Hi, I'd like us to add a mini bike: a small one-seat motorbike for big yards, campsites and farm tracks. The buyers are families and site owners who want something simple that teenagers and adults can share. It's for private ground only, so no road approval. It must carry an 80 kg rider, with the seat no higher than 750 mm, and go in the back of an estate car: 1.1 m long, 600 mm wide and 1 m high at most, and no more than 40 kg dry so two people can lift it. Top speed 40 km/h at most, but it should still climb a 1 in 10 gravel drive. Beginners must be able to set off without learning gears or a clutch. The rider must be able to stop with both hands on the bars, and to lock the back wheel on dry grass. Whatever works the brake has to survive a panic stamp or grab. Expect wet grass, dust and a damp shed.

The engine is settled, as we have a good supply: 3 hp at 3,600 rpm, 11 kg, pull start, with a sprung throttle arm for a cable. It bolts down through four 9 mm holes, 162 mm apart lengthwise and 76 mm across. The shaft lies crosswise, 106 mm above the feet. It is 15.875 mm thick with a 4.76 mm key, and ends 76 mm outside the nearer row of holes. Three M6 tapped bosses sit round it at 74 mm radius.

We'd make 1,000 a year, and I want each one out of the door for about €450 in parts and labour, engine included. We're an ordinary light-vehicle works: machining, sheet and tube work, welding, painting and assembly. Nearby suppliers do castings, forgings, mouldings, pressings, plating, heat treatment, springs and upholstery, and there are the usual catalogues for standard parts.

---

## What the rider and the ground ask

An 80 kg rider on a 40 kg bike weighs 120 × 9.81 = 1.18 kN. I use three load cases:

- **Bump:** twice the static load, as nothing but the tyres will be sprung.
- **Edge:** the front wheel meets a step and is pushed back with the whole weight, 1.18 kN.
- **Panic:** the rider's full 785 N on the brake control.

The engine gives 2,240 W / 377 rad/s = 5.9 N m.

## Choosing the layout

| Question | Chosen | Alternative, and why it loses |
|---|---|---|
| Springing | none; fat tyres | A sprung fork and swing arm add pivots, dampers, mass and cost for a 40 km/h bike |
| Wheels | 4 inch rims, 265 mm tyres | 6 inch rims with 310 mm tyres add 45 mm of length, and need at least 64 teeth at the rear to stay under 40 km/h |
| Frame | two welded halves, bolted at head and rear axle | One welded frame needs a bigger jig, and damage anywhere means a whole new frame |
| Handlebar | fork legs that run on up into the bars | A separate bar needs clamps and an upper yoke |
| Drive | centrifugal clutch and one chain | A second shaft adds bearings and a chain for a reduction that one stage can give |
| Brake | heel pedal and paddle on the rear tyre; a drum brake must replace the paddle | A disc needs a caliper, a hub mount and a cable; its cost has still to be set against the drum's |

The wheelbase is 690 mm, so the length over the tyres is 690 + 265 = 955 mm. The fork leans back only 4°, which keeps the bike short. The price is a trail of only 3 mm: the steering does not centre itself. For beginners at 36 km/h it must, so the fork has to lean back further, into the 1,100 − 955 = 145 mm of length to spare. The angle has to be worked out and proved by riding.

## Gearing between the hill and the speed limit

At 3,600 rpm a 265 mm tyre needs at least 4.5:1 to stay under 40 km/h. The hill needs about 150 N at the tyre, with rolling drag, or 3.4:1. I take 12 and 60 teeth, 5:1. That gives 720 rpm × 0.833 m = 36 km/h, and 5.9 × 5 / 0.1325 = 223 N of thrust.

A No. 35 chain of 110 pitches puts the shafts 345 mm apart and wraps the small sprocket by 156°. Its line lies 56 mm left of centre, about 6 mm clear of both the tyre's side rib and the rail. The engine slides in 27 mm slots to tighten it.

## A frame of flattened tubes

All four rails are 25.4 × 2.1 mm tube with a section modulus of 828 mm³. Their ends are pressed to flats 4.2 mm thick and pierced, so the tube is its own bracket. On the upper rails the seat's two bars lie 68 and 232 mm ahead of the axle. With 196 N at each bar end the bending is 37 N m, or 45 MPa, and 90 MPa on a bump. S235 yields at 235.

The lower rails drop under the engine and rise to the head. Their knee lies over 200 mm off the straight line between their ends, so they make poor struts, and the head joints must resist turning. Each M14 bolt, at 180 N m, clamps with about 65 kN through a solid sleeve (65,000 / 222 mm² = 293 MPa, in S355). With an assumed friction of 0.3 on bare, blasted faces, a rail end holds 65 kN × 0.3 × 9 mm = 175 N m. Four hold 700 N m; the edge case brings 1.18 kN × 0.36 m = 425 N m.

The footrest is a 22.2 mm tube across the rails. With the whole rider on one tip, 100 mm outside the rail's centre, it sees 785 × 100 / 610 mm³ = 129 MPa.

## A fork that takes the kerb

The bracket's two ears fill the space between the legs and are welded to them. Below the lower ear each leg is a 277 mm cantilever: 589 N × 277 / 828 = 197 MPa in the edge case. The ears turn on a 16 mm shoulder screw in two bronze bushes. The lower ear's flanks meet the rails at about 40° each way.

## Braking on the tread

A cross shaft carries the pedal outside the left rail and the paddle between the rails. The released paddle stands 6.7 mm off the tyre and touches after 6.5°. Its end curves away from the tread, which runs away from the pivot, so it cannot dig in. A heel force of 200 N should press it on with about 450 N; this rests on an estimated tyre stiffness.

At 19° a finger on the pedal lands on the engine plate and takes the rest of a stamp. The paddle is then 14 mm into a new tread, and still 11 mm into one worn by 3 mm. Shaft and paddle see an estimated 76 N m at most.

## Wheels that come apart for the tyre

Two equal halves bolt together inside the tyre, so one die serves all four on a bike. A turned ring in both hubs lines up the bearings. The axle's nuts clamp frame, spacers and inner rings into one column, so the balls carry no clamp load. On a bump with everything on the rear wheel, the axle sees 1.18 kN × 56 mm / 392 mm³ = about 170 MPa; normalised C45 yields at about 340.

## Pieces, materials and processes at 1,000 a year

| Pieces | Material | Process, and what it asks |
|---|---|---|
| Rails, fork legs | S235 tube | draw-bend, flatten, pierce; one radius per tube, over two diameters |
| Head box, pivot tube, footrest bar, seat bars, brake bosses; head sleeves | S235; S355 | saw, drill; bush seats reamed after welding |
| Fork bracket, paddle, pedal | S355MC, 4 and 6 mm | laser, press brake; inside radius of at least the thickness |
| Engine plate; brace, strap, tabs | S355; S235 | laser |
| Fender, clutch guard | DC01, 1.5 mm | laser, then press or fold |
| Rim halves | A380 | die-cast, then turned; 4,000 a year carry the die; draft and even walls |
| Hub rings, sprocket pilot | 6061-T6 | turned |
| Axles; spacers, stand-offs | C45; S235 | turned, zinc |
| Sprocket | C45, 4 mm | laser, both tooth faces chamfered, zinc |
| Brake shaft | S355 | saw, mill, drill |
| Brake spring | spring steel | coiled |
| Seat | plywood, foam, vinyl cloth | rout, mould, sew, staple |
| Footrest rubbers | EPDM | die-cut, press-mould |

Welded steelwork is powder-coated, with seats and clamp faces masked; the seat's bars are painted black. Engine, clutch, chain, tyres, sealed bearings, bushes, throttle lever and fasteners are bought.

## Putting it together

1. Weld, ream and coat; press in the bushes and bolt the frame halves to the head.
2. Build the wheels round their tyres.
3. Fit the brake, then the rear wheel, fork and front wheel.
4. Mount engine and clutch, close and tighten the chain, and screw on the guard.
5. Fit seat, rubbers, lever and cable.

## Check against the brief

| Target | Verdict |
|---|---|
| 80 kg rider | to be tested: frame, fork and axle pass the sums above, but these leave out the rails' own bending in the edge case, which has to be worked out, and the tyre supplier must confirm the load at 36 km/h |
| Seat up to 750 mm | met: 660 at its highest |
| 1,100 × 600 × 1,000 mm | met: 955 × 530 × 902, with 145 of length left for the fork's greater lean |
| 40 kg dry | met: 32.9, with 7.1 left for the drum brake, chain guard, heat guard and speed limiter |
| 40 km/h at most | missed: 36 at the rated 3,600 rpm, but a lightly loaded engine may run faster unless it is governed, so a governor or ignition limiter must hold it to 3,600 rpm. Which of them fits this engine has still to be settled, and the speed then tested; 4,000 would already be 40 km/h, with nothing to spare for the tyre's size or the limiter's tolerance |
| 1 in 10 on gravel | met: 223 N against about 150 |
| No gears or clutch to learn | met: the clutch engages at about 2,200 rpm |
| Hands stay on the bars | met: heel brake |
| Takes the given engine | met: slots at 162 × 76 mm, clutch bore 15.875 mm with a 4.76 mm key, guard screws at 74 mm radius |
| Teenagers and adults share it | not shown: the shortest and tallest riders must try the reach to footrests, pedal and bars |
| Locks the wheel on dry grass | to be tested, also with a worn tyre, and again with the drum brake |
| Survives a stamp | to be tested: the stresses in pedal, paddle and the shaft's flat aren't shown and have to be worked out; the tyre's force is an estimate and the screw holes weaken the shaft. A drum brake yields less than the tyre, so it must still let the pedal reach its stop; otherwise the shaft takes 785 N × 0.21 m = 165 N m, not 76 |
| Wet, dust, damp | missed in the wet, where the tyre brake weakens; the rest is to be tested, and some laser-cut edges are coated unbroken and may rust first, so they must be rounded before coating |
| €450 | not costed: suppliers' prices and our labour times must be added up before release; served by the flattened tube ends, one rim die and no springing, but the drum brake, chain guard, heat guard and speed limiter will add to it |

Weak spots, all still open:

- The only brake acts on the rear tyre, and will be weaker when wet. An enclosed drum brake on the rear wheel, worked by the same pedal, must replace the paddle. It has to go on the right, where the tyre's valve must stay within reach; its room, grip and cost are still open.
- The head relies on friction, so its bolts need checking after the first ride, and a slip test must first prove the assumed 0.3.
- The chain is bare behind the clutch guard, and runs 37 mm above the ground at the rear sprocket. It can draw in a finger or a lace, so a guard must cover both runs and the rear sprocket, at some cost in ground clearance. Its shape is still to be worked out: it has to get past the rail and the brake shaft, and still let the wheel out. With only about 6 mm free on each side of the chain, check that it neither rubs nor scrapes the ground on a bump.
- The silencer is bare, on the left below the seat, where a leg can touch it. It needs a heat guard, which isn't in the model yet.
- There is no stand. The buyer must say whether leaning the bike on a wall will do.

The model that follows still has the steep fork, the tyre brake, the bare chain, the bare silencer and no speed limiter. All five can hurt a rider, so please don't sell any bikes until they are put right and tried out.

design.py (build123d, millimetres) builds the pieces and their assembly, and ends with product, the parts list, where each made piece names the folder of its shop programs. Its other words: bodies: what moves as one, the first standing still; joins: how the copies of a body hold; joints: a tree, each at 0 in the pose drawn; holds_by: the pair that keeps a setting, or hand, or load; stops: copies that meet at the end of a range; couples: gears, screws, belts and cables; rolls: how it runs on the floor; springs: their two ends; cables: drawn only; order: each copy with the way it comes from, and how far; show: about six seconds of the product at work; along: threaded on before the wire is fixed; seat: steadied by a rider; in_place: wound, tied or threaded where it sits; carries: the load of its use; yearly: how many are made in a year; spec: the ratings, loads, sizes and flows of such a product. Part 1 of 2:

FILE: design.py
"""Rigid minibike: bolted tube frame, 3 hp engine, centrifugal clutch, chain drive and a scrub brake."""
import math

from build123d import *


# Tyres and wheels
TYRE_D, TYRE_W, TYRE_H, TYRE_SHOULDER, TYRE_BULGE, TYRE_WALL, TYRE_RIB_R, LUGS = 265, 88, 74, 22, 34, 7, 106, 52
BEAD_D, RIM_W = 100, 55  # 4 inch rim: bead seat, and width between the flanges
FLANGE_D, RIM_WALL, RIM_WEB, RIM_LIP, RIM_DRAFT = 130, 3.5, 4.5, 2, 1.5
HUB_D, HUB_END, HUB_BORE, HUB_SHOULDER = 43, 36, 29, 21
BEARING_D, BEARING_SEAT, BEARING_W, INNER_RING_D = 34.925, 34.895, 11, 21.4  # 99502H, 5/8 x 1 3/8 inch, pressed home in an N7 seat
REGISTER_D, REGISTER_DEPTH, HUB_RING_D, HUB_RING_BORE, HUB_RING_W = 38, 4, 37.95, 22.5, 7.5
RIM_PCD, RIM_HOLE, VALVE_R = 70, 8.5, 38
WHEELBASE, AXLE_Z = 690, TYRE_D / 2
AXLE_BORE, AXLE_D, AXLE_THREAD, AXLE_PITCH, AXLE_END = 15.875, 15.86, 14, 2, 22
AXLE_RELIEF_D, AXLE_RELIEF_W, AXLE_LEAD = 11, 3, 1
AXLE_WASHER, AXLE_DRAW = 3, 1  # the shank passes the frame and ends inside the washers, so that the nuts clamp
SOCKET, SOCKET_DEPTH, SOCKET_DRILL, SOCKET_DRILL_DEPTH = 6, 7, 6.2, 11  # a hexagon key holds the axle's left end
SPACER_D, SPACER_BORE = 21.3, 16.2  # 1/2 inch pipe

# Tubes: 1 x 0.083 inch, their ends pressed flat
TUBE, WALL = 25.4, 2.1
FLAT_T, FLAT_W, FLAT_RUN = 2 * WALL, math.pi * (TUBE - WALL) / 2 + WALL, 1.2 * TUBE
EYE, AXLE_FLAT, HEAD_FLAT = 18, 39, 48  # end to hole; length of the flats
AXLE_HOLE, HEAD_HOLE, DRAIN_D, DRAIN_AT = 16.2, 14.5, 4, 57
PLATE, BEND_R, TIP_R = 4, 4, 8

# Fork and head, measured from the front axle along the legs
RAKE, LEG_Y, LEG_R, LOCK = 4, 65, 55, 42
LEG_KNEE, BAR_CORNER, BAR_END = 490, (33, 96, 749), (-12, 255, 759)
PIVOT_X, PIVOT_D, PIVOT_BORE, HEAD_Z, HEAD_H = -6, 28, 21.6, 284, 150
BOX_L, BOX_W, BOX_H, BOX_WALL, BOX_R = 40, 30, 148, 3, 4
BOX_X = PIVOT_X - PIVOT_D / 2 - BOX_L / 2
HEAD_BOLTS = [(-35, 413), (-42, 308)]  # M14, class 10.9, at 180 N m: 65 kN on blasted faces that are masked from the powder
CRUSH_D, CRUSH_BORE, CRUSH_HOLE, CRUSH_SINK = 22, 14.2, 22.25, 26.5
BUSH_BORE, BUSH_D, BUSH_L, BUSH_FLANGE, BUSH_T, BUSH_PRESS = 16, 22, 16, 28, 3, 0.04
STEER_D, STEER_L, STEER_HEAD, STEER_THREAD, STEER_TIP, STEER_HOLE = 15.96, 165, (24, 11), 12, 18, 16  # long shoulder screw, head and thread as ISO 7379
EAR_LOW, EAR_HIGH = HEAD_Z - BUSH_T, HEAD_Z - BUSH_T + STEER_L - 2 * PLATE  # inner faces; the head has 1 mm of end play
EAR_W, EAR_ROOT, EAR_NOSE, WEB_W, WEB_INSET = 104, -6, -26, 138, 6  # the ears fill the room between the legs
TAIL_W, TAIL_X, TAIL_L, TAIL_ANGLE = 36, -55, 40, 69
FLANK_W = TAIL_W + 2 * (EAR_ROOT - EAR_NOSE)  # from here the flanks run in at 45 degrees
TAB_L, TAB_W, TAB_Z, TAB_HOLE = 20, 18, 146, 6.6

# Frame, measured from the rear axle
RAIL_Y, RAIL_DROP, RAIL_KNEE, LOWER_R = 80, 2, 529, 60
KNEE_DRAIN_AT = 472  # underneath, where the lower rails lie lowest
UPPER_Y, UPPER_RISE, UPPER_R, KINK = RAIL_Y + FLAT_T, 2.8, 85, 85
DECK_X, DECK_L, DECK_W, DECK_SLOT, SLOT_AHEAD, DECK_NOTCH = 210, 268, 165, (27, 9), 3, (64, 18)
BRACE_W, BRACE_H, BRACE_T, BRACE_AT = 56, 38, 2, 80
FENDER_R, FENDER_W, FENDER_T, FENDER_SKIRT, FENDER_EDGE, FENDER_ARC = 162, 100, 1.5, 11, 8, 44
STRAP_X, STRAP_LOW, STRAP_TOP, STRAP_ARCH = 5, 128, 165, 147
FOOT_D, FOOT_L, FOOT_Y = 22.2, 360, 95
RING_D, RING_T, FOOT_GRIP = 58, 8, 21.6
SLEEVE_D, SLEEVE_L, SLEEVE_LIP, SLEEVE_LIP_T = 32, FOOT_L / 2 - FOOT_Y - RING_T, 42, 6

# Seat
SEAT_X, SEAT_L, SEAT_W, SEAT_H, SEAT_CORNER, SEAT_EDGE = 150, 220, 178, 108, 22, 14
BOARD_T, COVER_T, HEM, HEM_R = 12, 1, 17, 7
SEAM_Z, SEAM_LAP, BAND_GAP, SEAT_DRAFT, PIPING = 92, 6, 0.2, 0.8, 4
SEAT_BAR, SEAT_BAR_R, SEAT_BAR_X, SEAT_SCREW_Y = (25, 170, 15, 2), 3, 82, 30
SEAT_SCREWS = [(x * SEAT_BAR_X, y * SEAT_SCREW_Y) for x in (-1, 1) for y in (-1, 1)]
TEE_HOLE, TEE_BARREL, TEE_L, TEE_FLANGE, TEE_T = 8, 8.08, 9, 19, 1.3
M6_HOLE, KEY_HOLE = 6.6, 12

# Drive: No. 35 chain, 12 to 60 teeth
PITCH, ROLLER, CHAIN_INSIDE, LINK_H, LINK_T, LINKS = 9.525, 5.08, 4.77, 8.6, 1.3, 110
SMALL, LARGE, CHAIN_Y = 12, 60, 56
SPROCKET_BORE, SPROCKET_HOLE, WINDOW_D, WINDOW_PCD = 35, 9, 28, 126
TOOTH_CHAMFER, TOOTH_CHAMFER_H = PITCH / 8, PITCH / 2  # on both faces, as ANSI B29.1: it leads the chain onto the teeth
PILOT_D, PILOT_BORE, PILOT_SPIGOT, PILOT_NOSE, PILOT_L = 40, 30, 34.82, 3.5, CHAIN_Y - PLATE / 2 - HUB_END - 0.2
STANDOFF_D, STANDOFF_BORE, STANDOFF_L = 14, 9, CHAIN_Y - PLATE / 2 - RIM_WEB
CRANK_D, CRANK_Z, CRANK_END, KEY = 15.875, 106, 102, 4.76  # 5/8 inch shaft, 3/16 inch key
COLLAR_R, SET_SCREW_AT, KEY_TOP = 18, 95, (CRANK_D + KEY) / 2
ENGINE_FEET, FOOT_H = [(x, y) for x in (-85, 77) for y in (-50, 26)], 21
GUARD_T, GUARD_BEND, GUARD_Y, GUARD_IN, GUARD_R, GUARD_BACK = 1.5, 2, 109, 42, 58, 78  # the last two: from the crankshaft to the bends
GUARD_TAB_W, GUARD_TAB_END, GUARD_SCREW_R, GUARD_TAP = 36, 84, 74, 20
GUARD_LIP, GUARD_OPEN = 42, 25  # the rear lip and the lower wall stop short of the chain
GUARD_WALLS = [(0, -GUARD_R, GUARD_R), (90, -GUARD_R, GUARD_BACK), (-90, -GUARD_OPEN, GUARD_R)]  # front, upper and lower: turn about the crankshaft, from, to

# Scrub brake
BRAKE_X, BRAKE_TILT, BRAKE_TRAVEL, BRAKE_LIMIT, BRAKE_D, BRAKE_FLAT = 149, 27.5, 6.5, 19, 15.875, 5  # travel to the tyre, and to the pedal's stop, which leaves room for a worn tread
BOSS_D, BOSS_BORE, BOSS_L = 21.3, 16, 24
PADDLE_X, PADDLE_KNEE, PADDLE_W, PADDLE_BACK, PADDLE_SHOULDER, PADDLE_SCREW_Y = 10, -42, 88, -9, -10, 30
PADDLE_CORNER = 6  # under its shoulders
SHOE_R, SHOE_ARC = 60, 40  # the paddle's end curves away from the tread, so that its edge never scrapes
PADDLE_TOP_W, PADDLE_SEAT = 2 * RAIL_Y - BOSS_L - 2, 2 * RAIL_Y - BOSS_L - 0.4
PEDAL_T, PEDAL_BEND, PEDAL_Y, PEDAL_TOP, PEDAL_DEPTH, PEDAL_SLOPE, PEDAL_KNEE = 6, 9, 95, 13, 34, 16, 100
PAD_X, PAD_Z, PAD_L, PAD_W, PAD_RISE, PAD_HOLE, PAD_PITCH = 178, -20, 70, 95, 8, 12, 21  # its face lies level when the paddle meets the tyre
TAIL_STOP_X, FINGER_X, FINGER_W, STOP_W = -30, 135, 20, 25
SPRING_D, SPRING_WIRE, SPRING_Y, HOOK_L, HOOK_ARC = 20, 2.8, -55, 21.5, 235  # beside the tread
HOOK_HOLE, HOOK_EDGE, PEG_L, PEG_H, PEG_BARB = 7, 9, 21, 10, 4

# Throttle
LEVER_AT, LEVER_PIVOT, LEVER_CABLE, LEVER_TIP, LEVER_BALL = 110, 30, 50, (80, -95), 7
LEVER_TRAVEL = 34.1  # the ball meets the bar
ARM_AT, ARM_L = (-180, -49, 216), 10
ARM_SWING = LEVER_TRAVEL * (LEVER_CABLE - LEVER_PIVOT) / ARM_L  # idle to full throttle


def sin(angle):
    return math.sin(math.radians(angle))


def cos(angle):
    return math.cos(math.radians(angle))


def pitch_radius(teeth):
    return PITCH / 2 / sin(180 / teeth)


def tip_radius(teeth):
    return PITCH * (0.3 + cos(180 / teeth) / sin(180 / teeth) / 2)


def chain_drive():
    """Distance between the sprockets that the chain's length gives, and the slant of its runs."""
    centres = 345
    for _ in range(8):
        slant = math.degrees(math.asin((pitch_radius(LARGE) - pitch_radius(SMALL)) / centres))
        centres = (LINKS - (LARGE + SMALL) / 2 - (LARGE - SMALL) * slant / 180) * PITCH / 2 / cos(slant)
    return centres, slant


def at(place, x=0, y=0, z=0):
    return (place * Pos(x, y, z)).position


UP, DOWN = (Align.CENTER, Align.CENTER, Align.MIN), (Align.CENTER, Align.CENTER, Align.MAX)
LEFT, RIGHT, FLIP = Rot(-90, 0, 0), Rot(90, 0, 0), Rot(180, 0, 0)  # turn a piece's z to +y, to -y, to -z
CENTRES, SLANT = chain_drive()
DECK_TOP = TUBE / 2 + PLATE
ENGINE_X = math.sqrt(CENTRES**2 - (DECK_TOP + CRANK_Z) ** 2)
BRAKE_Z = (TUBE + BOSS_D) / 2
FINGER_Z = (DECK_TOP - BRAKE_Z + FINGER_X * sin(BRAKE_LIMIT)) / cos(BRAKE_LIMIT)
PAD = Pos(PAD_X, 0, PAD_Z) * Rot(0, -PAD_RISE, 0)  # where the pad's bend leaves the arm

REAR = Pos(0, 0, AXLE_Z)
FORK = Pos(WHEELBASE, 0, AXLE_Z) * Rot(0, -RAKE, 0)
RAILS = REAR * Rot(0, RAIL_DROP, 0)
ENGINE = RAILS * Pos(ENGINE_X, 0, DECK_TOP)
PEDAL = RAILS * Pos(BRAKE_X, 0, BRAKE_Z)
BRAKE = PEDAL * Rot(0, BRAKE_TILT - RAIL_DROP, 0)
GUARD = ENGINE * Pos(0, GUARD_Y, CRANK_Z) * RIGHT
UPPER_EYE, LOWER_EYE = [at(FORK, x, 0, z) - REAR.position for x, z in HEAD_BOLTS]
UPPER_TOP = UPPER_EYE.Z - UPPER_EYE.X * sin(UPPER_RISE) / cos(UPPER_RISE)
SEAT = REAR * Pos(0, 0, UPPER_TOP) * Rot(0, -UPPER_RISE, 0) * Pos(SEAT_X, 0, TUBE / 2 + SEAT_BAR[2])
KNEE = at(Rot(0, RAIL_DROP, 0), RAIL_KNEE)
RISER = (LOWER_EYE - KNEE).normalized()
HOOKS = at(BRAKE, PADDLE_X, SPRING_Y, PADDLE_KNEE), at(RAILS, DECK_X + HOOK_EDGE - HOOK_HOLE / 2, SPRING_Y, DECK_TOP)  # the edges that they bear on
SPRING_FROM, SPRING_TO = [hook + (hook - other).normalized() * SPRING_WIRE for hook, other in (HOOKS, HOOKS[::-1])]
SPRING_L = round((SPRING_TO - SPRING_FROM).length, 1)


# Tubes. side is -1 on the right and 1 on the left.

def upper_corners(side):
    way, eye = Vector(cos(UPPER_RISE), 0, sin(UPPER_RISE)), UPPER_EYE + (0, side * (BOX_W + FLAT_T) / 2, 0)
    return [Vector(0, side * UPPER_Y, -EYE), Vector(0, side * UPPER_Y, UPPER_TOP), eye - way * KINK, eye + way * EYE]


def lower_corners(side):
    out, eye = Vector(0, side * RAIL_Y, 0), LOWER_EYE + (0, side * (BOX_W + FLAT_T) / 2, 0)
    return [out - KNEE.normalized() * EYE, out + KNEE, eye - RISER * KINK, eye + RISER * EYE]


def leg_corners(side):
    return [Vector(x, side * y, z) for x, y, z in ((0, LEG_Y, -EYE), (0, LEG_Y, LEG_KNEE), BAR_CORNER, BAR_END)]


def flat_end(length, hole):
    """A tube's end pressed shut and pierced, along z from its tip."""
    with BuildPart() as end:
        for near, far, mode in (((FLAT_T, FLAT_W, 0.2), TUBE + 0.04, Mode.ADD), ((0.3, FLAT_W - FLAT_T, 0.1), TUBE - FLAT_T - 0.3, Mode.SUBTRACT)):
            with BuildSketch(Plane.XY.offset(length)):
                RectangleRounded(*near)
            with BuildSketch(Plane.XY.offset(length + FLAT_RUN)):
                RectangleRounded(far, far, far / 2 - 0.1)
            loft(mode=mode)
        with BuildSketch():
            RectangleRounded(FLAT_T, FLAT_W, 0.2)
        extrude(amount=length)
        with Locations(Location((0, 0, EYE), (0, 90, 0))):
            Hole(hole / 2)
    return end.part


def side_drain(side):
    """Just above the axle; it looks outward on a fork leg, and inward on an upper rail"""
    return DRAIN_AT, Vector(0, side, 0)


KNEE_DRAIN = KNEE_DRAIN_AT, Vector(-sin(RAIL_DROP), 0, -cos(RAIL_DROP))


def bent_tube(corners, radius, drain, both_ends):
    """A tube bent through its corners, flat at the axle and, with both_ends, at the head. drain: from the tip, and which way."""
    tips = [(0, 1, AXLE_FLAT, AXLE_HOLE), (-1, -2, HEAD_FLAT, HEAD_HOLE)][:1 + both_ends]
    round_part, ends = list(corners), []
    for tip, inner, length, hole in tips:
        way = (corners[inner] - corners[tip]).normalized()
        round_part[tip] = corners[tip] + way * (length + FLAT_RUN)
        ends.append(Plane(corners[tip], (0, 1, 0), way) * flat_end(length, hole))
    with BuildPart() as tube:
        with BuildLine():
            FilletPolyline(round_part, radius=radius)
        with BuildSketch(Plane(round_part[0], (0, 1, 0), corners[1] - corners[0])):
            Circle(TUBE / 2)
            Circle(TUBE / 2 - WALL, mode=Mode.SUBTRACT)
        sweep()
        add(ends)
        with Locations(Plane(corners[0] + (corners[1] - corners[0]).normalized() * drain[0], z_dir=drain[1])):
            Cylinder(DRAIN_D / 2, TUBE, align=UP, mode=Mode.SUBTRACT)
    return tube.part


def make_upper_rail_right():
    return bent_tube(upper_corners(-1), UPPER_R, side_drain(1), True)


def make_upper_rail_left():
    return bent_tube(upper_corners(1), UPPER_R, side_drain(-1), True)


def make_lower_rail_right():
    return bent_tube(lower_corners(-1), LOWER_R, KNEE_DRAIN, True)


def make_lower_rail_left():
    return bent_tube(lower_corners(1), LOWER_R, KNEE_DRAIN, True)


def make_fork_leg_right():
    return bent_tube(leg_corners(-1), LEG_R, side_drain(-1), False)


def make_fork_leg_left():
    return bent_tube(leg_corners(1), LEG_R, side_drain(1), False)


def ring(outside, bore, length):
    with BuildPart() as piece:
        Cylinder(outside / 2, length, align=UP)
        Hole(bore / 2)
    return piece.part


# Frame

def make_engine_plate():
    with BuildPart() as plate:
        with BuildSketch():
            with Locations((DECK_X + DECK_L / 2, 0)):
                RectangleRounded(DECK_L, DECK_W, 4)
            with Locations([(ENGINE_X + SLOT_AHEAD + x, y) for x, y in ENGINE_FEET]):
                SlotOverall(*DECK_SLOT, mode=Mode.SUBTRACT)  # the engine slides to tighten the chain
            with Locations((DECK_X, CHAIN_Y)):
                SlotOverall(*DECK_NOTCH, mode=Mode.SUBTRACT)  # room for the chain's slack run
            with Locations((DECK_X + HOOK_EDGE, SPRING_Y)):
                Circle(HOOK_HOLE / 2, mode=Mode.SUBTRACT)
        extrude(amount=PLATE)
    return plate.part


def make_brace():
    with BuildPart() as brace:
        with BuildSketch():
            RectangleRounded(BRACE_W, BRACE_H, 4)
        extrude(amount=BRACE_T)
    return brace.part


def make_footrest_bar():
    return ring(FOOT_D, FOOT_D - 2 * WALL, FOOT_L)


def make_footrest_ring():
    return ring(RING_D, FOOT_GRIP, RING_T)


def make_footrest_sleeve():
    with BuildPart() as sleeve:
        Cylinder(SLEEVE_D / 2, SLEEVE_L, align=DOWN)
        Cylinder(SLEEVE_LIP / 2, SLEEVE_LIP_T, align=DOWN)
        fillet(sleeve.edges().filter_by(GeomType.CIRCLE).group_by(SortBy.RADIUS)[-1], 2)
        Hole(FOOT_GRIP / 2)
    return sleeve.part


def make_seat_bar():
    width, length, height, wall = SEAT_BAR
    with BuildPart() as bar:
        with BuildSketch(Plane.XZ):
            RectangleRounded(width, height, SEAT_BAR_R)
            RectangleRounded(width - 2 * wall, height - 2 * wall, SEAT_BAR_R - wall, mode=Mode.SUBTRACT)
        extrude(amount=length / 2, both=True)
        with Locations((0, -SEAT_SCREW_Y), (0, SEAT_SCREW_Y)):
            Hole(M6_HOLE / 2)
            Cylinder(KEY_HOLE / 2, height, align=DOWN, mode=Mode.SUBTRACT)  # lets the screw's head in
    return bar.part


def make_fender_strap():
    half = UPPER_Y - math.sqrt((TUBE / 2) ** 2 - STRAP_X**2)
    with BuildPart() as strap:
        with BuildSketch():
            with Locations((0, (STRAP_LOW + STRAP_TOP) / 2)):
                Rectangle(2 * half, STRAP_TOP - STRAP_LOW)
            with Locations((0, STRAP_ARCH - 70)):
                Circle(70, mode=Mode.SUBTRACT)  # arch over the tyre
        extrude(amount=PLATE)
    return strap.part


def fender_solid(inset, arc, depth):
    """All that lies under the fender's outer face, less an inset; the axle is the y axis."""
    with BuildPart() as solid:
        with BuildSketch(Plane.YZ.rotated((0, -arc / 2, 0))) as section:
            with Locations((0, FENDER_R - inset)):
                Rectangle(FENDER_W - 2 * inset, depth - inset, align=(Align.CENTER, Align.MAX))
            fillet(section.vertices().group_by(Axis.Y)[-1], FENDER_EDGE - inset)
        revolve(axis=Axis.Y, revolution_arc=arc)
    return solid.part


def make_fender():
    with BuildPart() as fender:
        add(fender_solid(0, FENDER_ARC, FENDER_SKIRT))
        add(fender_solid(FENDER_T, FENDER_ARC + 4, 2 * FENDER_SKIRT), mode=Mode.SUBTRACT)
        tail = Plane.XY.rotated((0, -FENDER_ARC / 2, 0)) * Pos(0, 0, FENDER_R - 3) * Rot(0, 20, 0)
        with Locations(tail):
            Box(80, 2 * FENDER_W, 40, align=DOWN, mode=Mode.SUBTRACT)  # the skirts run out at the tail
    return fender.part


# Head and fork

def make_head_box():
    with BuildPart() as box:
        with BuildSketch():
            with Locations((BOX_X, 0)):
                RectangleRounded(BOX_L, BOX_W, BOX_R)
                RectangleRounded(BOX_L - 2 * BOX_WALL, BOX_W - 2 * BOX_WALL, BOX_R - BOX_WALL, mode=Mode.SUBTRACT)
        extrude(amount=BOX_H)
        with Locations([Pos(x, 0, z - HEAD_Z) * side * Pos(0, 0, BOX_W / 2) for x, z in HEAD_BOLTS for side in (LEFT, RIGHT)]):
            CounterSinkHole(CRUSH_HOLE / 2, CRUSH_SINK / 2, BOX_W / 2, 90)  # weld chamfer
    return box.part


def make_head_sleeve():
    """Welded through the box and dressed flush, so that a head bolt clamps solid steel"""
    return ring(CRUSH_D, CRUSH_BORE, BOX_W)


def make_pivot_tube():
    with BuildPart() as tube:
        add(ring(PIVOT_D, PIVOT_BORE, HEAD_H))
        with Locations(Pos(0, 0, HEAD_H), FLIP):
            Hole(BUSH_D / 2, BUSH_L)
    return tube.part

def make_fork_bracket():
    """The web's edges are welded to the legs, and so are both ears, above and below"""
    web, low, high = (TUBE + PLATE) / 2, EAR_LOW - PLATE / 2, EAR_HIGH + PLATE / 2
    with BuildPart() as bracket:
        with BuildSketch(Plane.XZ):
            with BuildLine():
                tip = (TAIL_X - TAIL_L * cos(TAIL_ANGLE), high + TAIL_L * sin(TAIL_ANGLE))
                FilletPolyline((EAR_NOSE, low), (web, low), (web, high), (TAIL_X, high), tip, radius=BEND_R + PLATE / 2)
            trace(line_width=PLATE)
        extrude(amount=EAR_W / 2, both=True)
        with BuildSketch():  # the lower ear's flanks are the steering stops
            half = [(TUBE, EAR_W / 2), (EAR_ROOT, EAR_W / 2), (EAR_ROOT, FLANK_W / 2), (EAR_NOSE, TAIL_W / 2), (2 * TAIL_X, TAIL_W / 2)]
            Polygon(*half, *[(x, -y) for x, y in half[::-1]], align=None)
        extrude(amount=2 * EAR_HIGH, mode=Mode.INTERSECT)
        with Locations((web, 0, (low + high) / 2)):
            Box(PLATE, WEB_W, EAR_HIGH - EAR_LOW - 2 * WEB_INSET)
        with Locations((PIVOT_X, 0, high)):  # reamed in line: the screw's shoulder lies in both ears
            Hole(STEER_HOLE / 2)
    return bracket.part


def make_fork_tab():
    with BuildPart() as tab:
        with BuildSketch() as outline:
            Rectangle(TAB_L, TAB_W, align=(Align.CENTER, Align.MIN))
            fillet(outline.vertices().group_by(Axis.Y)[-1], 4)
            with Locations((0, TAB_W / 2)):
                Circle(TAB_HOLE / 2, mode=Mode.SUBTRACT)
        extrude(amount=PLATE)
    return tab.part


# Wheels

def valve_slot():
    with BuildPart() as slot:
        with BuildSketch():
            with Locations((VALVE_R + 9, 0)):
                SlotOverall(29, 11)
        extrude(amount=RIM_WEB + 2, taper=3)
    return slot.part

def make_rim_half():
    """Half a wheel with its hub; the dish opens toward +z."""
    slope, shoulder, seat, register = sin(RIM_DRAFT), HUB_SHOULDER, BEARING_SEAT / 2, REGISTER_D / 2
    bead, dish, edge, flange, face = BEAD_D / 2, BEAD_D / 2 - RIM_WALL, FLANGE_D / 2, RIM_W / 2, RIM_W / 2 + RIM_WALL
    outline = [(register, 0, 0), (bead, 0, 0), (bead + flange * slope, flange, 1.5), (edge - 5, flange, 0), (edge, flange + RIM_LIP, 0), (edge, face + RIM_LIP, 1.2),  # radius, height, fillet
               (edge - 6, face, 8), (dish + flange * slope, face, 5), (dish, RIM_WEB, 1.5), (HUB_D / 2 + HUB_END * slope, RIM_WEB, 1.5), (HUB_D / 2, HUB_END, 0),
               (seat, HUB_END, 0), (seat, shoulder, 0), (HUB_BORE / 2, shoulder, 0), (HUB_BORE / 2 + 0.2, shoulder - RIM_WALL, 0), (seat, shoulder - RIM_WALL, 1),
               (seat + 0.8, REGISTER_DEPTH, 0), (register, REGISTER_DEPTH, 0)]
    with BuildPart() as rim:
        with BuildSketch(Plane.XZ) as section:
            Polygon(*[point[:2] for point in outline], align=None)
            for r, z, radius in outline:
                if radius:
                    fillet(section.vertices().sort_by_distance((r, z, 0))[0], radius)
        revolve()
        with PolarLocations(RIM_PCD / 2, 4, 45):
            Hole(RIM_HOLE / 2)
        add(valve_slot(), mode=Mode.SUBTRACT)
    return rim.part


def make_hub_ring():
    """It lies in the registers of both halves, keeps their bearings in line, and holds the inner spacer up for the axle"""
    with BuildPart() as hub_ring:
        Cylinder(HUB_RING_D / 2, HUB_RING_W, align=UP)
        chamfer(hub_ring.edges().filter_by(GeomType.CIRCLE).sort_by(Axis.Z)[-1], 0.5)
        Hole(HUB_RING_BORE / 2)
    return hub_ring.part


def make_sprocket_pilot():
    """One spigot lies in the mouth of the bearing's seat, the other centres the sprocket"""
    with BuildPart() as pilot:
        Cylinder(PILOT_D / 2, PILOT_L, align=UP)
        with Locations((0, 0, PILOT_L / 2)):
            Cylinder(PILOT_SPIGOT / 2, PILOT_L + 2 * PILOT_NOSE)
        Hole(PILOT_BORE / 2)
    return pilot.part


def axle_shoulder(half):
    """half: from the middle to the outer face of the frame."""
    return half + AXLE_WASHER - AXLE_DRAW


def axle(half):
    shoulder = axle_shoulder(half)
    with BuildPart() as piece:
        Cylinder(AXLE_THREAD / 2, 2 * (shoulder + AXLE_END))
        chamfer(piece.edges().filter_by(GeomType.CIRCLE), 1.5)
        Cylinder(AXLE_D / 2, 2 * (shoulder + AXLE_RELIEF_W), mode=Mode.SUBTRACT)
        Cylinder(AXLE_RELIEF_D / 2, 2 * (shoulder + AXLE_RELIEF_W))
        Cylinder(AXLE_D / 2, 2 * shoulder)
        chamfer(piece.edges().filter_by(GeomType.CIRCLE).group_by(SortBy.RADIUS)[-1], AXLE_LEAD)
        with BuildSketch(Plane.XY.offset(shoulder + AXLE_END)):
            RegularPolygon(SOCKET / 2, 6, major_radius=False)
        extrude(amount=-SOCKET_DEPTH, mode=Mode.SUBTRACT)
        with Locations((0, 0, shoulder + AXLE_END - SOCKET_DRILL_DEPTH)):
            Cylinder(SOCKET_DRILL / 2, SOCKET_DRILL_DEPTH, align=UP, mode=Mode.SUBTRACT)
            Cone(0, SOCKET_DRILL / 2, 0.3 * SOCKET_DRILL, align=DOWN, mode=Mode.SUBTRACT)
    return piece.part


FRONT_HALF, REAR_HALF = LEG_Y + WALL, UPPER_Y + WALL
RING_FACE = HUB_SHOULDER + BEARING_W
INNER_L, FRONT_SPACER_L, REAR_SPACER_L = 2 * HUB_SHOULDER, LEG_Y - WALL - RING_FACE, RAIL_Y - WALL - RING_FACE


def make_front_axle():
    return axle(FRONT_HALF)


def make_rear_axle():
    return axle(REAR_HALF)


def make_inner_spacer():
    return ring(SPACER_D, SPACER_BORE, INNER_L)


def make_front_spacer():
    return ring(SPACER_D, SPACER_BORE, FRONT_SPACER_L)


def make_rear_spacer():
    return ring(SPACER_D, SPACER_BORE, REAR_SPACER_L)


def make_standoff():
    return ring(STANDOFF_D, STANDOFF_BORE, STANDOFF_L)


def toothed(teeth):
    """Outline of a sprocket for No. 35 chain, with a gap on +x."""
    seat, spread, r = ROLLER / 2 + 0.1, 70 - 45 / teeth, pitch_radius(teeth)
    with BuildSketch(mode=Mode.PRIVATE) as gap:
        with BuildLine():
            x, y = r - seat * cos(spread), seat * sin(spread)
            tip = (x + 4.5 * sin(spread), y + 4.5 * cos(spread))
            ThreePointArc((x, y), (r - seat, 0), (x, -y))
            Polyline((x, -y), (tip[0], -tip[1]), tip, (x, y))
        make_face()
    with BuildSketch(mode=Mode.PRIVATE) as outline:
        Circle(tip_radius(teeth))
        with PolarLocations(0, teeth):
            add(gap.sketch, mode=Mode.SUBTRACT)
    return outline.sketch


def make_sprocket():
    teeth, start = toothed(LARGE), tip_radius(LARGE) - TOOTH_CHAMFER_H
    with BuildPart() as sprocket:
        with BuildSketch():
            add(teeth)
            Circle(SPROCKET_BORE / 2, mode=Mode.SUBTRACT)
            with PolarLocations(RIM_PCD / 2, 4, 45):
                Circle(SPROCKET_HOLE / 2, mode=Mode.SUBTRACT)
            with PolarLocations(WINDOW_PCD / 2, 8):
                Circle(WINDOW_D / 2, mode=Mode.SUBTRACT)
        extrude(amount=PLATE)
        with BuildSketch(Plane.XZ):
            Polygon((start, 0), (start + 2 * TOOTH_CHAMFER_H, 0), (start + 2 * TOOTH_CHAMFER_H, 2 * TOOTH_CHAMFER), align=None)
        side = revolve(mode=Mode.SUBTRACT)
        mirror(side, about=Plane.XY.offset(PLATE / 2), mode=Mode.SUBTRACT)
    return sprocket.part


# Brake and guard

def make_brake_boss():
    return ring(BOSS_D, BOSS_BORE, BOSS_L)


BRAKE_ENDS = (-RAIL_Y - BOSS_L / 2 - 1, PEDAL_Y + PEDAL_T + 5)


def make_brake_shaft():
    with BuildPart() as shaft:
        with BuildSketch(Plane.XZ.offset(-BRAKE_ENDS[1])):
            Circle(BRAKE_D / 2)
        extrude(amount=BRAKE_ENDS[1] - BRAKE_ENDS[0])
        with Locations((0, 0, BRAKE_FLAT)):
            Box(BRAKE_D, PADDLE_SEAT, BRAKE_D, align=UP, mode=Mode.SUBTRACT)  # seat of the paddle
        with Locations((0, -PADDLE_SCREW_Y), (0, PADDLE_SCREW_Y)):
            Hole(3)  # M6
    return shaft.part


def paddle_peg():
    """It stands out to the right, and its barb keeps the spring's hook on"""
    root, end, top, low = -PADDLE_W / 2, -PADDLE_W / 2 - PEG_L, PADDLE_KNEE + PEG_H, PADDLE_KNEE - PEG_BARB
    return [(root, PADDLE_KNEE), (end + 2 * PEG_BARB, PADDLE_KNEE), (end + PEG_BARB, low), (end, low), (end, top), (root, top)]


def make_brake_paddle():
    face, top = PADDLE_X + PLATE / 2, BRAKE_FLAT + PLATE / 2
    with BuildPart() as paddle:
        with BuildSketch(Plane.XZ):
            with BuildLine():
                FilletPolyline((PADDLE_BACK, top), (face, top), (face, PADDLE_KNEE), radius=BEND_R + PLATE / 2)
            trace(line_width=PLATE)
        extrude(amount=PADDLE_TOP_W / 2, both=True)
        with BuildSketch(Plane.YZ.offset(face)):  # clears chain and spring
            with Locations([(y * PADDLE_W, PADDLE_SHOULDER) for y in (-1, 1)]):
                RectangleRounded(PADDLE_W, -PADDLE_KNEE, PADDLE_CORNER, align=(Align.CENTER, Align.MAX))
        extrude(amount=PLATE, both=True, mode=Mode.SUBTRACT)
        with BuildSketch(Plane.YZ.offset(PADDLE_X)):
            Polygon(*paddle_peg()[::-1], align=None)
        extrude(amount=PLATE)
        with BuildSketch(Plane.XY.offset(PADDLE_KNEE)):  # the shoe
            with Locations((face, 0)):
                Rectangle(PLATE, PADDLE_W)
        revolve(axis=Axis((PADDLE_X + SHOE_R, 0, PADDLE_KNEE), (0, -1, 0)), revolution_arc=SHOE_ARC)
        with Locations((0, -PADDLE_SCREW_Y, top), (0, PADDLE_SCREW_Y, top)):
            Cylinder(M6_HOLE / 2, PLATE, mode=Mode.SUBTRACT)
    return paddle.part


def pedal_outline(tail, finger, pad):
    """The arm from the side; its tail, finger and pad reach to these limits."""
    foot, knee = -BOSS_D / 2, PEDAL_TOP - PEDAL_KNEE * sin(PEDAL_SLOPE) / cos(PEDAL_SLOPE)
    corners = [at(PAD, x, 0, z) for x, z in ((0, -PEDAL_DEPTH), (PAD_L, -PEDAL_DEPTH / 2), (PAD_L, pad), (0, pad), (0, 0))]
    return [(tail, PEDAL_TOP), (tail, foot), (TAIL_STOP_X / 2, foot), (0, PEDAL_TOP - PEDAL_DEPTH), (PEDAL_KNEE, knee - PEDAL_DEPTH), *[(p.X, p.Z) for p in corners],
            (FINGER_X, knee), (FINGER_X, finger), (FINGER_X - FINGER_W, finger), (FINGER_X - FINGER_W, knee), (PEDAL_KNEE, knee), (0, PEDAL_TOP)]


PAD_HOLES = [(PAD_L / 2 + x * PAD_PITCH, PAD_W - 14 - y * PAD_PITCH) for x in (-1, 0, 1) for y in range(3)]


def make_brake_pedal():
    """Its tail rests on the rail; its finger lands on the engine plate and takes a stamp that the paddle could not."""
    arm, radius = PEDAL_Y + PEDAL_T / 2, PEDAL_BEND + PEDAL_T / 2
    tail, finger = TAIL_STOP_X + radius, FINGER_Z - PEDAL_BEND
    folds = [(Plane((tail, 0, PEDAL_TOP), (0, 1, 0), (0, 0, 1)), -STOP_W, PEDAL_TOP + BOSS_D / 2),
             (Plane((FINGER_X, 0, finger), (0, 1, 0), (1, 0, 0)), -STOP_W, FINGER_W),
             (Plane(at(PAD, PAD_L), (0, 1, 0), at(PAD, 1) - PAD.position), PAD_W, PAD_L)]
    with BuildPart() as pedal:
        with BuildSketch(Plane.XZ.offset(-PEDAL_Y)):
            Polygon(*pedal_outline(tail, finger, 0.5), align=None)
            Circle(BOSS_BORE / 2, mode=Mode.SUBTRACT)
        extrude(amount=-PEDAL_T)
        for plane, reach, width in folds:
            with BuildSketch(plane):
                with BuildLine():
                    FilletPolyline((arm, -1), (arm, radius), (PEDAL_Y + reach, radius), radius=radius)
                trace(line_width=PEDAL_T)
            extrude(amount=-width)
        fillet(pedal.edges().group_by(Axis.Y)[-1].group_by(SortBy.LENGTH)[0], TIP_R)
        with Locations([PAD * Pos(x, PEDAL_Y + y, radius) for x, y in PAD_HOLES]):
            Cylinder(PAD_HOLE / 2, PEDAL_T, mode=Mode.SUBTRACT)  # the heel grips in these
    return pedal.part


def make_brake_spring():
    r, eye = (SPRING_D - SPRING_WIRE) / 2, SPRING_D / 2
    with BuildPart() as spring:
        with BuildLine(Plane.XZ) as hook:
            CenterArc((0, eye), r, 0, -HOOK_ARC)
            Line((r, eye), (r, HOOK_L + 1))
        with BuildSketch(Plane.XY.offset(HOOK_L + 1)):
            with Locations((r, 0)):
                Circle(SPRING_WIRE / 2 - 0.01)
        sweep(path=hook.line)
        mirror(about=Plane.XY.offset(SPRING_L / 2))
        with Locations((0, 0, HOOK_L)):
            add(ring(SPRING_D, SPRING_D - 2 * SPRING_WIRE, SPRING_L - 2 * HOOK_L))  # the coils
    return spring.part


def guard_wall(reach, start, end, depth):
    """A wall that is folded up along x = reach."""
    mid = GUARD_T / 2
    with BuildPart(mode=Mode.PRIVATE) as wall:
        with BuildSketch(Plane.XZ.offset(-start)):
            with BuildLine():
                FilletPolyline((reach - 1, mid), (reach + GUARD_BEND + mid, mid), (reach + GUARD_BEND + mid, depth), radius=GUARD_BEND + mid)
            trace(line_width=GUARD_T)
        extrude(amount=start - end)
    return wall.part


def make_clutch_guard():
    """A pan over the clutch, screwed to the engine by three tabs; z points toward the engine"""
    radius, seat = GUARD_BEND + GUARD_T / 2, GUARD_Y - GUARD_IN - GUARD_T / 2
    with BuildPart(mode=Mode.PRIVATE) as tab:
        with BuildSketch(Plane.XZ):
            with BuildLine():
                FilletPolyline((GUARD_R + radius, seat - radius - 1), (GUARD_R + radius, seat), (GUARD_TAB_END, seat), radius=radius)
            trace(line_width=GUARD_T)
        extrude(amount=GUARD_TAB_W / 2, both=True)
        fillet(tab.edges().filter_by(Axis.Z).group_by(Axis.X)[-1], TIP_R)
        with Locations((GUARD_SCREW_R, 0, seat)):
            Hole(M6_HOLE / 2)
    with BuildPart() as guard:
        with Locations(((GUARD_R - GUARD_BACK) / 2, 0)):
            Box(GUARD_R + GUARD_BACK, 2 * GUARD_R, GUARD_T, align=UP)
        for turn, start, end in GUARD_WALLS:
            add([Rot(0, 0, turn) * part for part in (guard_wall(GUARD_R, start, end, seat - radius), tab.part)])
        add(Rot(0, 0, 180) * guard_wall(GUARD_BACK, -GUARD_R, GUARD_R, GUARD_LIP))
    return guard.part


# Seat

def cushion(grow):
    """The shape above the board, grown by a thickness."""
    with BuildPart() as pad:
        with BuildSketch(Plane.XY.offset(BOARD_T)):
            RectangleRounded(SEAT_L + 2 * grow, SEAT_W + 2 * grow, SEAT_CORNER + grow)
        extrude(amount=SEAT_H + grow - BOARD_T, taper=SEAT_DRAFT)
        fillet(pad.edges().group_by(Axis.Z)[-1], SEAT_EDGE + grow)
    return pad.part


def make_seat_board():
    with BuildPart() as board:
        with BuildSketch(Plane.XY.offset(COVER_T)):
            RectangleRounded(SEAT_L, SEAT_W, SEAT_CORNER)
        extrude(amount=BOARD_T - COVER_T)
        with BuildSketch():  # the hem lies in a rebate round this land
            RectangleRounded(SEAT_L - 2 * HEM - 2, SEAT_W - 2 * HEM - 2, HEM_R - 1)
        extrude(amount=COVER_T)
        with Locations(SEAT_SCREWS):
            Hole(TEE_HOLE / 2)
    return board.part


def make_seat_foam():
    return cushion(0)


def make_seat_cover():
    """The top panel; its edge is sewn inside the band."""
    with BuildPart() as cover:
        add(cushion(COVER_T))
        add(cushion(0), mode=Mode.SUBTRACT)
        split(bisect_by=Plane.XY.offset(SEAM_Z - SEAM_LAP))
    return cover.part


def make_seat_band():
    """A flat strip round the sides, closed at the back; its four flaps are stapled under the board."""
    mid, low = COVER_T / 2, 2 * COVER_T
    with BuildPart() as band:
        with BuildSketch(Plane.XY.offset(low)):
            RectangleRounded(SEAT_L + 2 * COVER_T, SEAT_W + 2 * COVER_T, SEAT_CORNER + COVER_T)
            RectangleRounded(SEAT_L, SEAT_W, SEAT_CORNER, mode=Mode.SUBTRACT)
        extrude(amount=SEAM_Z - low)
        for turn, out, side in ((0, SEAT_L, SEAT_W), (90, SEAT_W, SEAT_L), (180, SEAT_L, SEAT_W), (270, SEAT_W, SEAT_L)):
            with BuildSketch(Plane.XZ.rotated((0, 0, turn))):
                with BuildLine():
                    FilletPolyline((out / 2 + mid, low + 1), (out / 2 + mid, mid), (out / 2 - HEM, mid), radius=COVER_T + mid)
                trace(line_width=COVER_T)
            extrude(amount=side / 2 - SEAT_CORNER - COVER_T, both=True)
        with Locations((-SEAT_L / 2, 0)):
            Box(4 * HEM, BAND_GAP, 2 * SEAT_H, mode=Mode.SUBTRACT)  # the back seam, its allowances left off
    return band.part


def make_seat_piping():
    """It is caught in the seam between band and top panel."""
    inside = COVER_T - (SEAM_Z + PIPING / 2 - BOARD_T) * sin(SEAT_DRAFT)
    with BuildPart() as piping:
        with BuildSketch(Plane.XY.offset(SEAM_Z - 0.5)):
            for grow, mode in ((inside + PIPING, Mode.ADD), (inside, Mode.SUBTRACT)):
                RectangleRounded(SEAT_L + 2 * grow, SEAT_W + 2 * grow, SEAT_CORNER + grow, mode=mode)
        extrude(amount=PIPING)
        fillet(piping.edges().filter_by(Plane.XY), 1.7)
    return piping.part


# Bought: tyres, bearings, chain and clutch

def tyre_section(inset):
    with BuildSketch(mode=Mode.PRIVATE) as section:
        with Locations((TYRE_D / 2 - TYRE_H / 2, 0)):
            Rectangle(TYRE_H - 2 * inset, TYRE_W - 2 * inset)
        fillet(section.vertices().group_by(Axis.X)[-1], TYRE_SHOULDER - inset)
        fillet(section.vertices().group_by(Axis.X)[0], TYRE_BULGE - inset)
    return section.sketch


def make_tyre():
    with BuildPart() as tyre:
        with BuildSketch(Plane.XZ):
            add(tyre_section(0))
            with Locations((BEAD_D / 2 + 8, 0)):
                Rectangle(16, RIM_W)
                Rectangle(24, RIM_W - 26, mode=Mode.SUBTRACT)  # open between the beads
            with Locations([(TYRE_RIB_R, y * TYRE_W / 2) for y in (-1, 1)]):
                Circle(1.2)  # sidewall rib
            add(tyre_section(TYRE_WALL), mode=Mode.SUBTRACT)
            with Locations([(FLANGE_D / 2 - 10, y * RIM_W) for y in (-1, 1)]):
                Rectangle(21, RIM_W, mode=Mode.SUBTRACT)  # room for the flanges
            with Locations([(TYRE_D / 2, y) for y in (-15, -5, 5, 15)]):
                Rectangle(6, 2.5, mode=Mode.SUBTRACT)  # tread grooves
        revolve()
        with BuildSketch(Plane.XZ, mode=Mode.PRIVATE) as notch:
            with Locations([(TYRE_D / 2, y * 36) for y in (-1, 1)]):
                Rectangle(34, 30)
            add(tyre_section(3.5), mode=Mode.SUBTRACT)
        notches = extrude(notch.sketch, amount=2.5, both=True, mode=Mode.PRIVATE)
        with PolarLocations(0, LUGS):
            add(notches, mode=Mode.SUBTRACT)  # between the shoulder lugs
        with PolarLocations(TYRE_D / 2, LUGS, 180 / LUGS):
            Box(5, 2.5, 30, mode=Mode.SUBTRACT)  # these cut the crown's ribs into blocks
    return tyre.part


def make_inner_tube():
    with BuildPart() as tube:
        with Locations(Location((VALVE_R, 0, 0), (0, 90, 0))):
            Cylinder(4, TYRE_D / 2 - TYRE_H + TYRE_WALL + 1 - VALVE_R, align=UP)
        with Locations((VALVE_R, 0, -4)):
            Cylinder(4.2, 34, align=UP)  # bent valve; at the rear it points away from the sprocket
        with BuildSketch(Plane.XZ):
            add(tyre_section(TYRE_WALL))
            add(tyre_section(TYRE_WALL + 1.5), mode=Mode.SUBTRACT)
        revolve()
    return tube.part


def make_inner_ring():
    with BuildPart() as inner:
        add(ring(INNER_RING_D, AXLE_BORE, BEARING_W))
        with Locations((0, 0, BEARING_W / 2)):
            Torus(INNER_RING_D / 2 + 1.5, 3)  # the balls
    return inner.part


def make_outer_ring():
    with BuildPart() as outer:
        Cylinder(BEARING_D / 2, BEARING_W, align=UP)
        chamfer(outer.edges().filter_by(GeomType.CIRCLE), 0.4)
        Hole(INNER_RING_D / 2 + 0.1)
        with Locations(Pos(0, 0, BEARING_W), FLIP):
            Hole(HUB_BORE / 2, 0.3)
        with Locations((0, 0, BEARING_W / 2)):
            Torus(INNER_RING_D / 2 + 1.5, 3.03, mode=Mode.SUBTRACT)
    return outer.part

def chain_pins():
    """The pins in turn from the top of the large sprocket, which stands at the origin; the small one is on +x."""
    large, small = pitch_radius(LARGE), pitch_radius(SMALL)
    run, wrap = CENTRES * cos(SLANT) / PITCH, SMALL * (0.5 - SLANT / 180)
    for s in range(LINKS):
        if s < run:
            yield Vector(s * PITCH, large).rotate(Axis.Z, -SLANT)
        elif s < run + wrap:
            yield Vector(CENTRES, 0) + Vector(0, small).rotate(Axis.Z, -SLANT - (s - run) * 360 / SMALL)
        elif s < 2 * run + wrap:
            yield Vector((2 * run + wrap - s) * PITCH, -large).rotate(Axis.Z, SLANT)
        else:
            yield Vector(0, large).rotate(Axis.Z, -SLANT + (LINKS - s) * 360 / LARGE)


def make_chain():
    pins = list(chain_pins())
    links = [Location((p + q) / 2, (0, 0, math.degrees(math.atan2(q.Y - p.Y, q.X - p.X)))) for p, q in zip(pins, pins[1:] + pins[:1])]
    with BuildPart() as chain:
        for places, inside, height in ((links[::2], CHAIN_INSIDE / 2, LINK_H), (links[1::2], CHAIN_INSIDE / 2 + LINK_T, LINK_H - 1.2)):
            with BuildSketch(Plane.XY.offset(inside), Plane.XY.offset(-inside - LINK_T)):
                with Locations(places):
                    SlotCenterToCenter(PITCH, height)
            extrude(amount=LINK_T)
        with Locations(pins):
            Cylinder(ROLLER / 2, CHAIN_INSIDE)
    return chain.part


def make_clutch_hub():
    """z is the y of the bike. The shoes stand clear of the drum, as at idle."""
    with BuildPart() as hub:
        with BuildSketch(Plane.XZ):
            Polygon((0, 47), (14, 47), (14, 49), (11, 49), (11, 72), (49.5, 72), (49.5, 88), (COLLAR_R, 88), (COLLAR_R, CRANK_END), (0, CRANK_END), align=None)
        revolve()
        with Locations((0, 0, 80)):
            with PolarLocations(40, 4, 45):
                Box(30, 3, 20, mode=Mode.SUBTRACT)  # between the shoes
        Hole(CRANK_D / 2)
        with Locations((CRANK_D / 2, 0, 0)):
            Box(KEY, KEY, 2 * CRANK_END, mode=Mode.SUBTRACT)
        with Locations(Location((0, 0, SET_SCREW_AT), (0, 90, 0))):
            Cylinder(3, 20, align=UP, mode=Mode.SUBTRACT)  # the M6 set screw bears on the key, and so holds both key and hub
    return hub.part


def make_clutch_drum():
    teeth = toothed(SMALL)
    with BuildPart() as drum:
        with BuildSketch(Plane.XZ):
            Polygon((11.05, 49.2), (13.5, 49.2), (13.5, 67), (50, 67), (53, 70), (53, 91), (50, 91), (50, 71.8), (11.05, 71.8), align=None)
        revolve()
        with BuildSketch(Plane.XY.offset(CHAIN_Y - PLATE / 2)):
            add(teeth)
            Circle(12, mode=Mode.SUBTRACT)
        extrude(amount=PLATE)
    return drum.part


def make_clutch_key():
    with BuildPart() as key:
        Box(KEY, KEY, 45, align=DOWN)
    return key.part

# Bought: the engine, seen from outside. Its origin lies under the crankshaft, on the engine plate.

def block(x, y, z, radius=0, taper=0):
    """A box between limits, with rounded upright edges."""
    with BuildPart(mode=Mode.PRIVATE) as box:
        with BuildSketch(Plane.XY.offset(z[0])):
            with Locations((sum(x) / 2, sum(y) / 2)):
                RectangleRounded(x[1] - x[0], y[1] - y[0], radius) if radius else Rectangle(x[1] - x[0], y[1] - y[0])
        extrude(amount=z[1] - z[0], taper=taper)
    return box.part


CASE_Y, SHROUD_Y, STARTER_Y, SCREEN_R = (-62, 38), -120, -155, 69
CAP = Pos(-206, -72, 177) * Rot(14, -14, 0)
PLUG, CARB, ROPE, SILENCER = (-23, -20), (-178, -30), (-40, -139), (-152, 70, 212)


def make_engine_block():
    with BuildPart() as engine:
        add(block((-95, 86), CASE_Y, (0, FOOT_H), 8))
        with Locations(ENGINE_FEET):
            Hole(4.5)
        with BuildSketch(Plane.XZ.offset(-CASE_Y[1])):
            with Locations((-4, 86)):
                RectangleRounded(132, 160, 28)
        extrude(amount=CASE_Y[1] - CASE_Y[0])
        add(block((-58, 32), (-52, 16), (160, 252), 20))
        add([block((-72, 46), (CASE_Y[0], 28), (z, z + 3), 10) for z in range(174, 250, 9)])  # cooling fins
        add(block((-76, 50), (CASE_Y[0], 28), (252, 266), 10))
        with BuildSketch(Plane.XY.offset(266)):  # head bolts
            with Locations((-65, -45), (-26, -50), (13, -45), (39, 0), (-65, 15), (0, 17)):
                RegularPolygon(7.5, 6)
        extrude(amount=10)
        with Locations(Pos(0, CASE_Y[1], CRANK_Z) * LEFT):
            Cylinder(22, 8, align=UP)
            Cylinder(CRANK_D / 2 + 0.03, 160, mode=Mode.SUBTRACT)
        for turn, *_ in GUARD_WALLS:  # tapped bosses for the guard
            boss = Plane(Pos(0, GUARD_IN, CRANK_Z) * LEFT * Rot(0, 0, -turn))
            with BuildSketch(boss):
                SlotCenterPoint((GUARD_SCREW_R - 9, 0), (GUARD_SCREW_R, 0), 16)
            extrude(amount=-GUARD_TAP - 6)
            with Locations(boss * Pos(GUARD_SCREW_R, 0)):
                Cylinder(3, GUARD_TAP, align=DOWN, mode=Mode.SUBTRACT)
        with Locations((86, -20, 10)):
            Box(22, 10, 10)  # drain plug
    return engine.part


def make_engine_crankshaft():
    with BuildPart() as shaft:
        with Locations((0, 0, -41.9)):
            Cylinder(CRANK_D / 2, CRANK_END + 41.9, align=UP)
        with Locations((CRANK_D / 2, 0, CRANK_END)):
            Box(KEY, KEY, 45, align=DOWN, mode=Mode.SUBTRACT)
    return shaft.part


def make_engine_shroud():
    with BuildPart() as shroud:
        with BuildSketch(Plane.XZ.offset(-CASE_Y[0])) as outline:
            with Locations((-12, 103)):
                Circle(94)
            with Locations((-13, 186)):
                RectangleRounded(132, 164, 12)
            fillet(outline.vertices().filter_by_position(Axis.Y, 150, 200), 15)
        extrude(amount=CASE_Y[0] - SHROUD_Y)
        fillet(shroud.edges().group_by(Axis.Y)[0], 10)
        with Locations(Pos(0, SHROUD_Y, CRANK_Z) * RIGHT):
            Hole(SCREEN_R, 5)
        with Locations([Pos(36, SHROUD_Y, z) * RIGHT for z in (188, 208)]):
            Hole(2, 5)
    return shroud.part


def make_engine_screen():
    with BuildPart() as screen:
        Cylinder(SCREEN_R, 3, align=UP)
        with PolarLocations(SCREEN_R - 7, 60):
            Box(10, 3, 8, mode=Mode.SUBTRACT)
    return screen.part


def make_engine_starter():
    """z points out from the shroud, on the crankshaft's axis."""
    depth = SHROUD_Y - STARTER_Y
    with BuildPart() as starter:
        with BuildSketch():
            with BuildLine():
                CenterArc((0, 0), 55, 180, 270)
                FilletPolyline((0, 55), (-55, 55), (-55, 0), radius=7)
            make_face()
        extrude(amount=depth)
        fillet(starter.edges().group_by(Axis.Z)[-1], 4)
        with Locations((0, 0, depth)):
            Cone(30, 26, 3, align=UP)
        with Locations((0, 0, depth + 3)):
            Hole(23, 1)
        with BuildSketch(Plane.XZ, mode=Mode.PRIVATE) as side:
            Polygon((50, 0), (74, 0), (74, 3), (67, 5), (58, 22), (50, 22), align=None)
        leg = extrude(side.sketch, amount=5.5, both=True, mode=Mode.PRIVATE)
        add([Rot(0, 0, turn) * leg for turn in (23, 90, 180, 258, 320)])
        with Locations(Pos(ROPE[0], 50, SHROUD_Y - ROPE[1]) * LEFT):
            Cylinder(10, 9, align=UP)  # rope eyelet
    return starter.part


def make_engine_handle():
    with BuildPart() as handle:
        with Locations(Location((0, 0, 34), (0, 8, 0))):
            Box(54, 20, 20)
        fillet(handle.edges(), 7)
        Cone(8, 11, 28, align=UP)
    return handle.part


def make_engine_panel():
    with BuildPart() as panel:
        with BuildSketch(Plane.XZ.offset(78)):
            with Locations((-118.5, 215)):
                RectangleRounded(79, 74, 7)
        extrude(amount=37)
        fillet(panel.edges().group_by(Axis.Y)[0], 4)
        add([block((-140, -120), (-116, -112), (z - 1.5, z + 1.5)) for z in (201, 232)], mode=Mode.SUBTRACT)  # the levers' slots
    return panel.part


def make_engine_knob():
    with BuildPart() as knob:
        Box(10, 21, 12, align=UP)
        fillet(knob.edges().filter_by(Axis.Z), 2)
    return knob.part


def make_engine_tank():
    with BuildPart() as tank:
        add(block((-229, -113), (-100, 34), (127, 168), 16))
        fillet(tank.edges().filter_by(Plane.XY), 8)
        add(block((-232, -110), (-103, 37), (153.5, 156), 19))  # seam
        with BuildSketch(Plane.XZ.offset(8), mode=Mode.PRIVATE) as side:
            Polygon((-226, 157), (-148, 157), (-165, 185), (-178, 185), (-226, 169), align=None)
        hump = extrude(side.sketch, amount=89, mode=Mode.PRIVATE)
        add(hump.fillet(5, [e for e in hump.edges() if e.center().Z > 158]))
        with Locations(CAP):
            Cylinder(26, 20, align=UP, mode=Mode.SUBTRACT)
            Cylinder(20, 18, align=DOWN)  # filler neck
    return tank.part


def make_engine_fuel_cap():
    with BuildPart() as cap:
        Cylinder(25, 20, align=UP)
        fillet(cap.edges().group_by(Axis.Z)[-1], 3)
        with PolarLocations(25.8, 18):
            Cylinder(1.8, 16, align=UP, mode=Mode.SUBTRACT)
    return cap.part


def make_engine_carburettor():
    with BuildPart() as carb:
        with Locations((*CARB, 185)):
            Cylinder(17, 55, align=UP)
        with Locations(Location((-206, CARB[1], 221), (0, 90, 0))):
            Cylinder(14, 134, align=UP)  # intake pipe
        add(block((-212, -206), (-56, -20), (214, 234)))  # the cable's sheath ends here
        with Locations(Pos(*ARM_AT) * LEFT):
            Cylinder(7, 8, align=UP)
            Cylinder(3.05, 16, mode=Mode.SUBTRACT)
    return carb.part


def make_engine_throttle_arm():
    with BuildPart() as arm:
        with BuildSketch(Plane.XZ.offset(0.1)):
            with Locations((0, ARM_L / 2)):
                SlotCenterToCenter(ARM_L, 10, rotation=90)
        extrude(amount=2)
        with Locations(Pos(0, -1, 0) * LEFT):
            Cylinder(3, 8.9, align=UP)
    return arm.part


def make_engine_air_cleaner():
    with BuildPart() as cleaner:
        add(block((-222, -95), (-77, 5), (264, 304), 14, 5))
        add(block((-213, -106), (-70, -2), (240, 266), 12))
        levels = cleaner.edges().group_by(Axis.Z)
        fillet(levels[0] + levels[-1], 6)
        add(block((-231, -85), (-82, 10), (263, 267), 14))  # the lid's rim
        with BuildSketch(Plane.XZ.offset(16)):  # intake louvre
            Polygon((-218, 298), (-229, 285), (-218, 279), align=None)
        extrude(amount=40)
    return cleaner.part


def make_engine_silencer():
    """An elbow carries it out to the left of the tank; it blows rearward, clear of tank and carburettor"""
    with BuildPart() as silencer:
        Cylinder(23, 58, align=UP)
        fillet(silencer.edges().filter_by(GeomType.CIRCLE), 8)
        with BuildLine():
            FilletPolyline((0, 0, 50), (0, 0, 105), (0, 28 - SILENCER[1], 105), radius=18)
        with BuildSketch(Plane.XY.offset(50)):
            Circle(9)
        sweep()
        with PolarLocations(10, 8):
            Cylinder(2, 10, mode=Mode.SUBTRACT)
    return silencer.part


def make_engine_spark_plug():
    with BuildPart() as plug:
        with BuildSketch():
            RegularPolygon(11, 6)
        extrude(amount=7)
        Cylinder(5.5, 20, align=UP)
        Cylinder(3, 27, align=UP)
    return plug.part
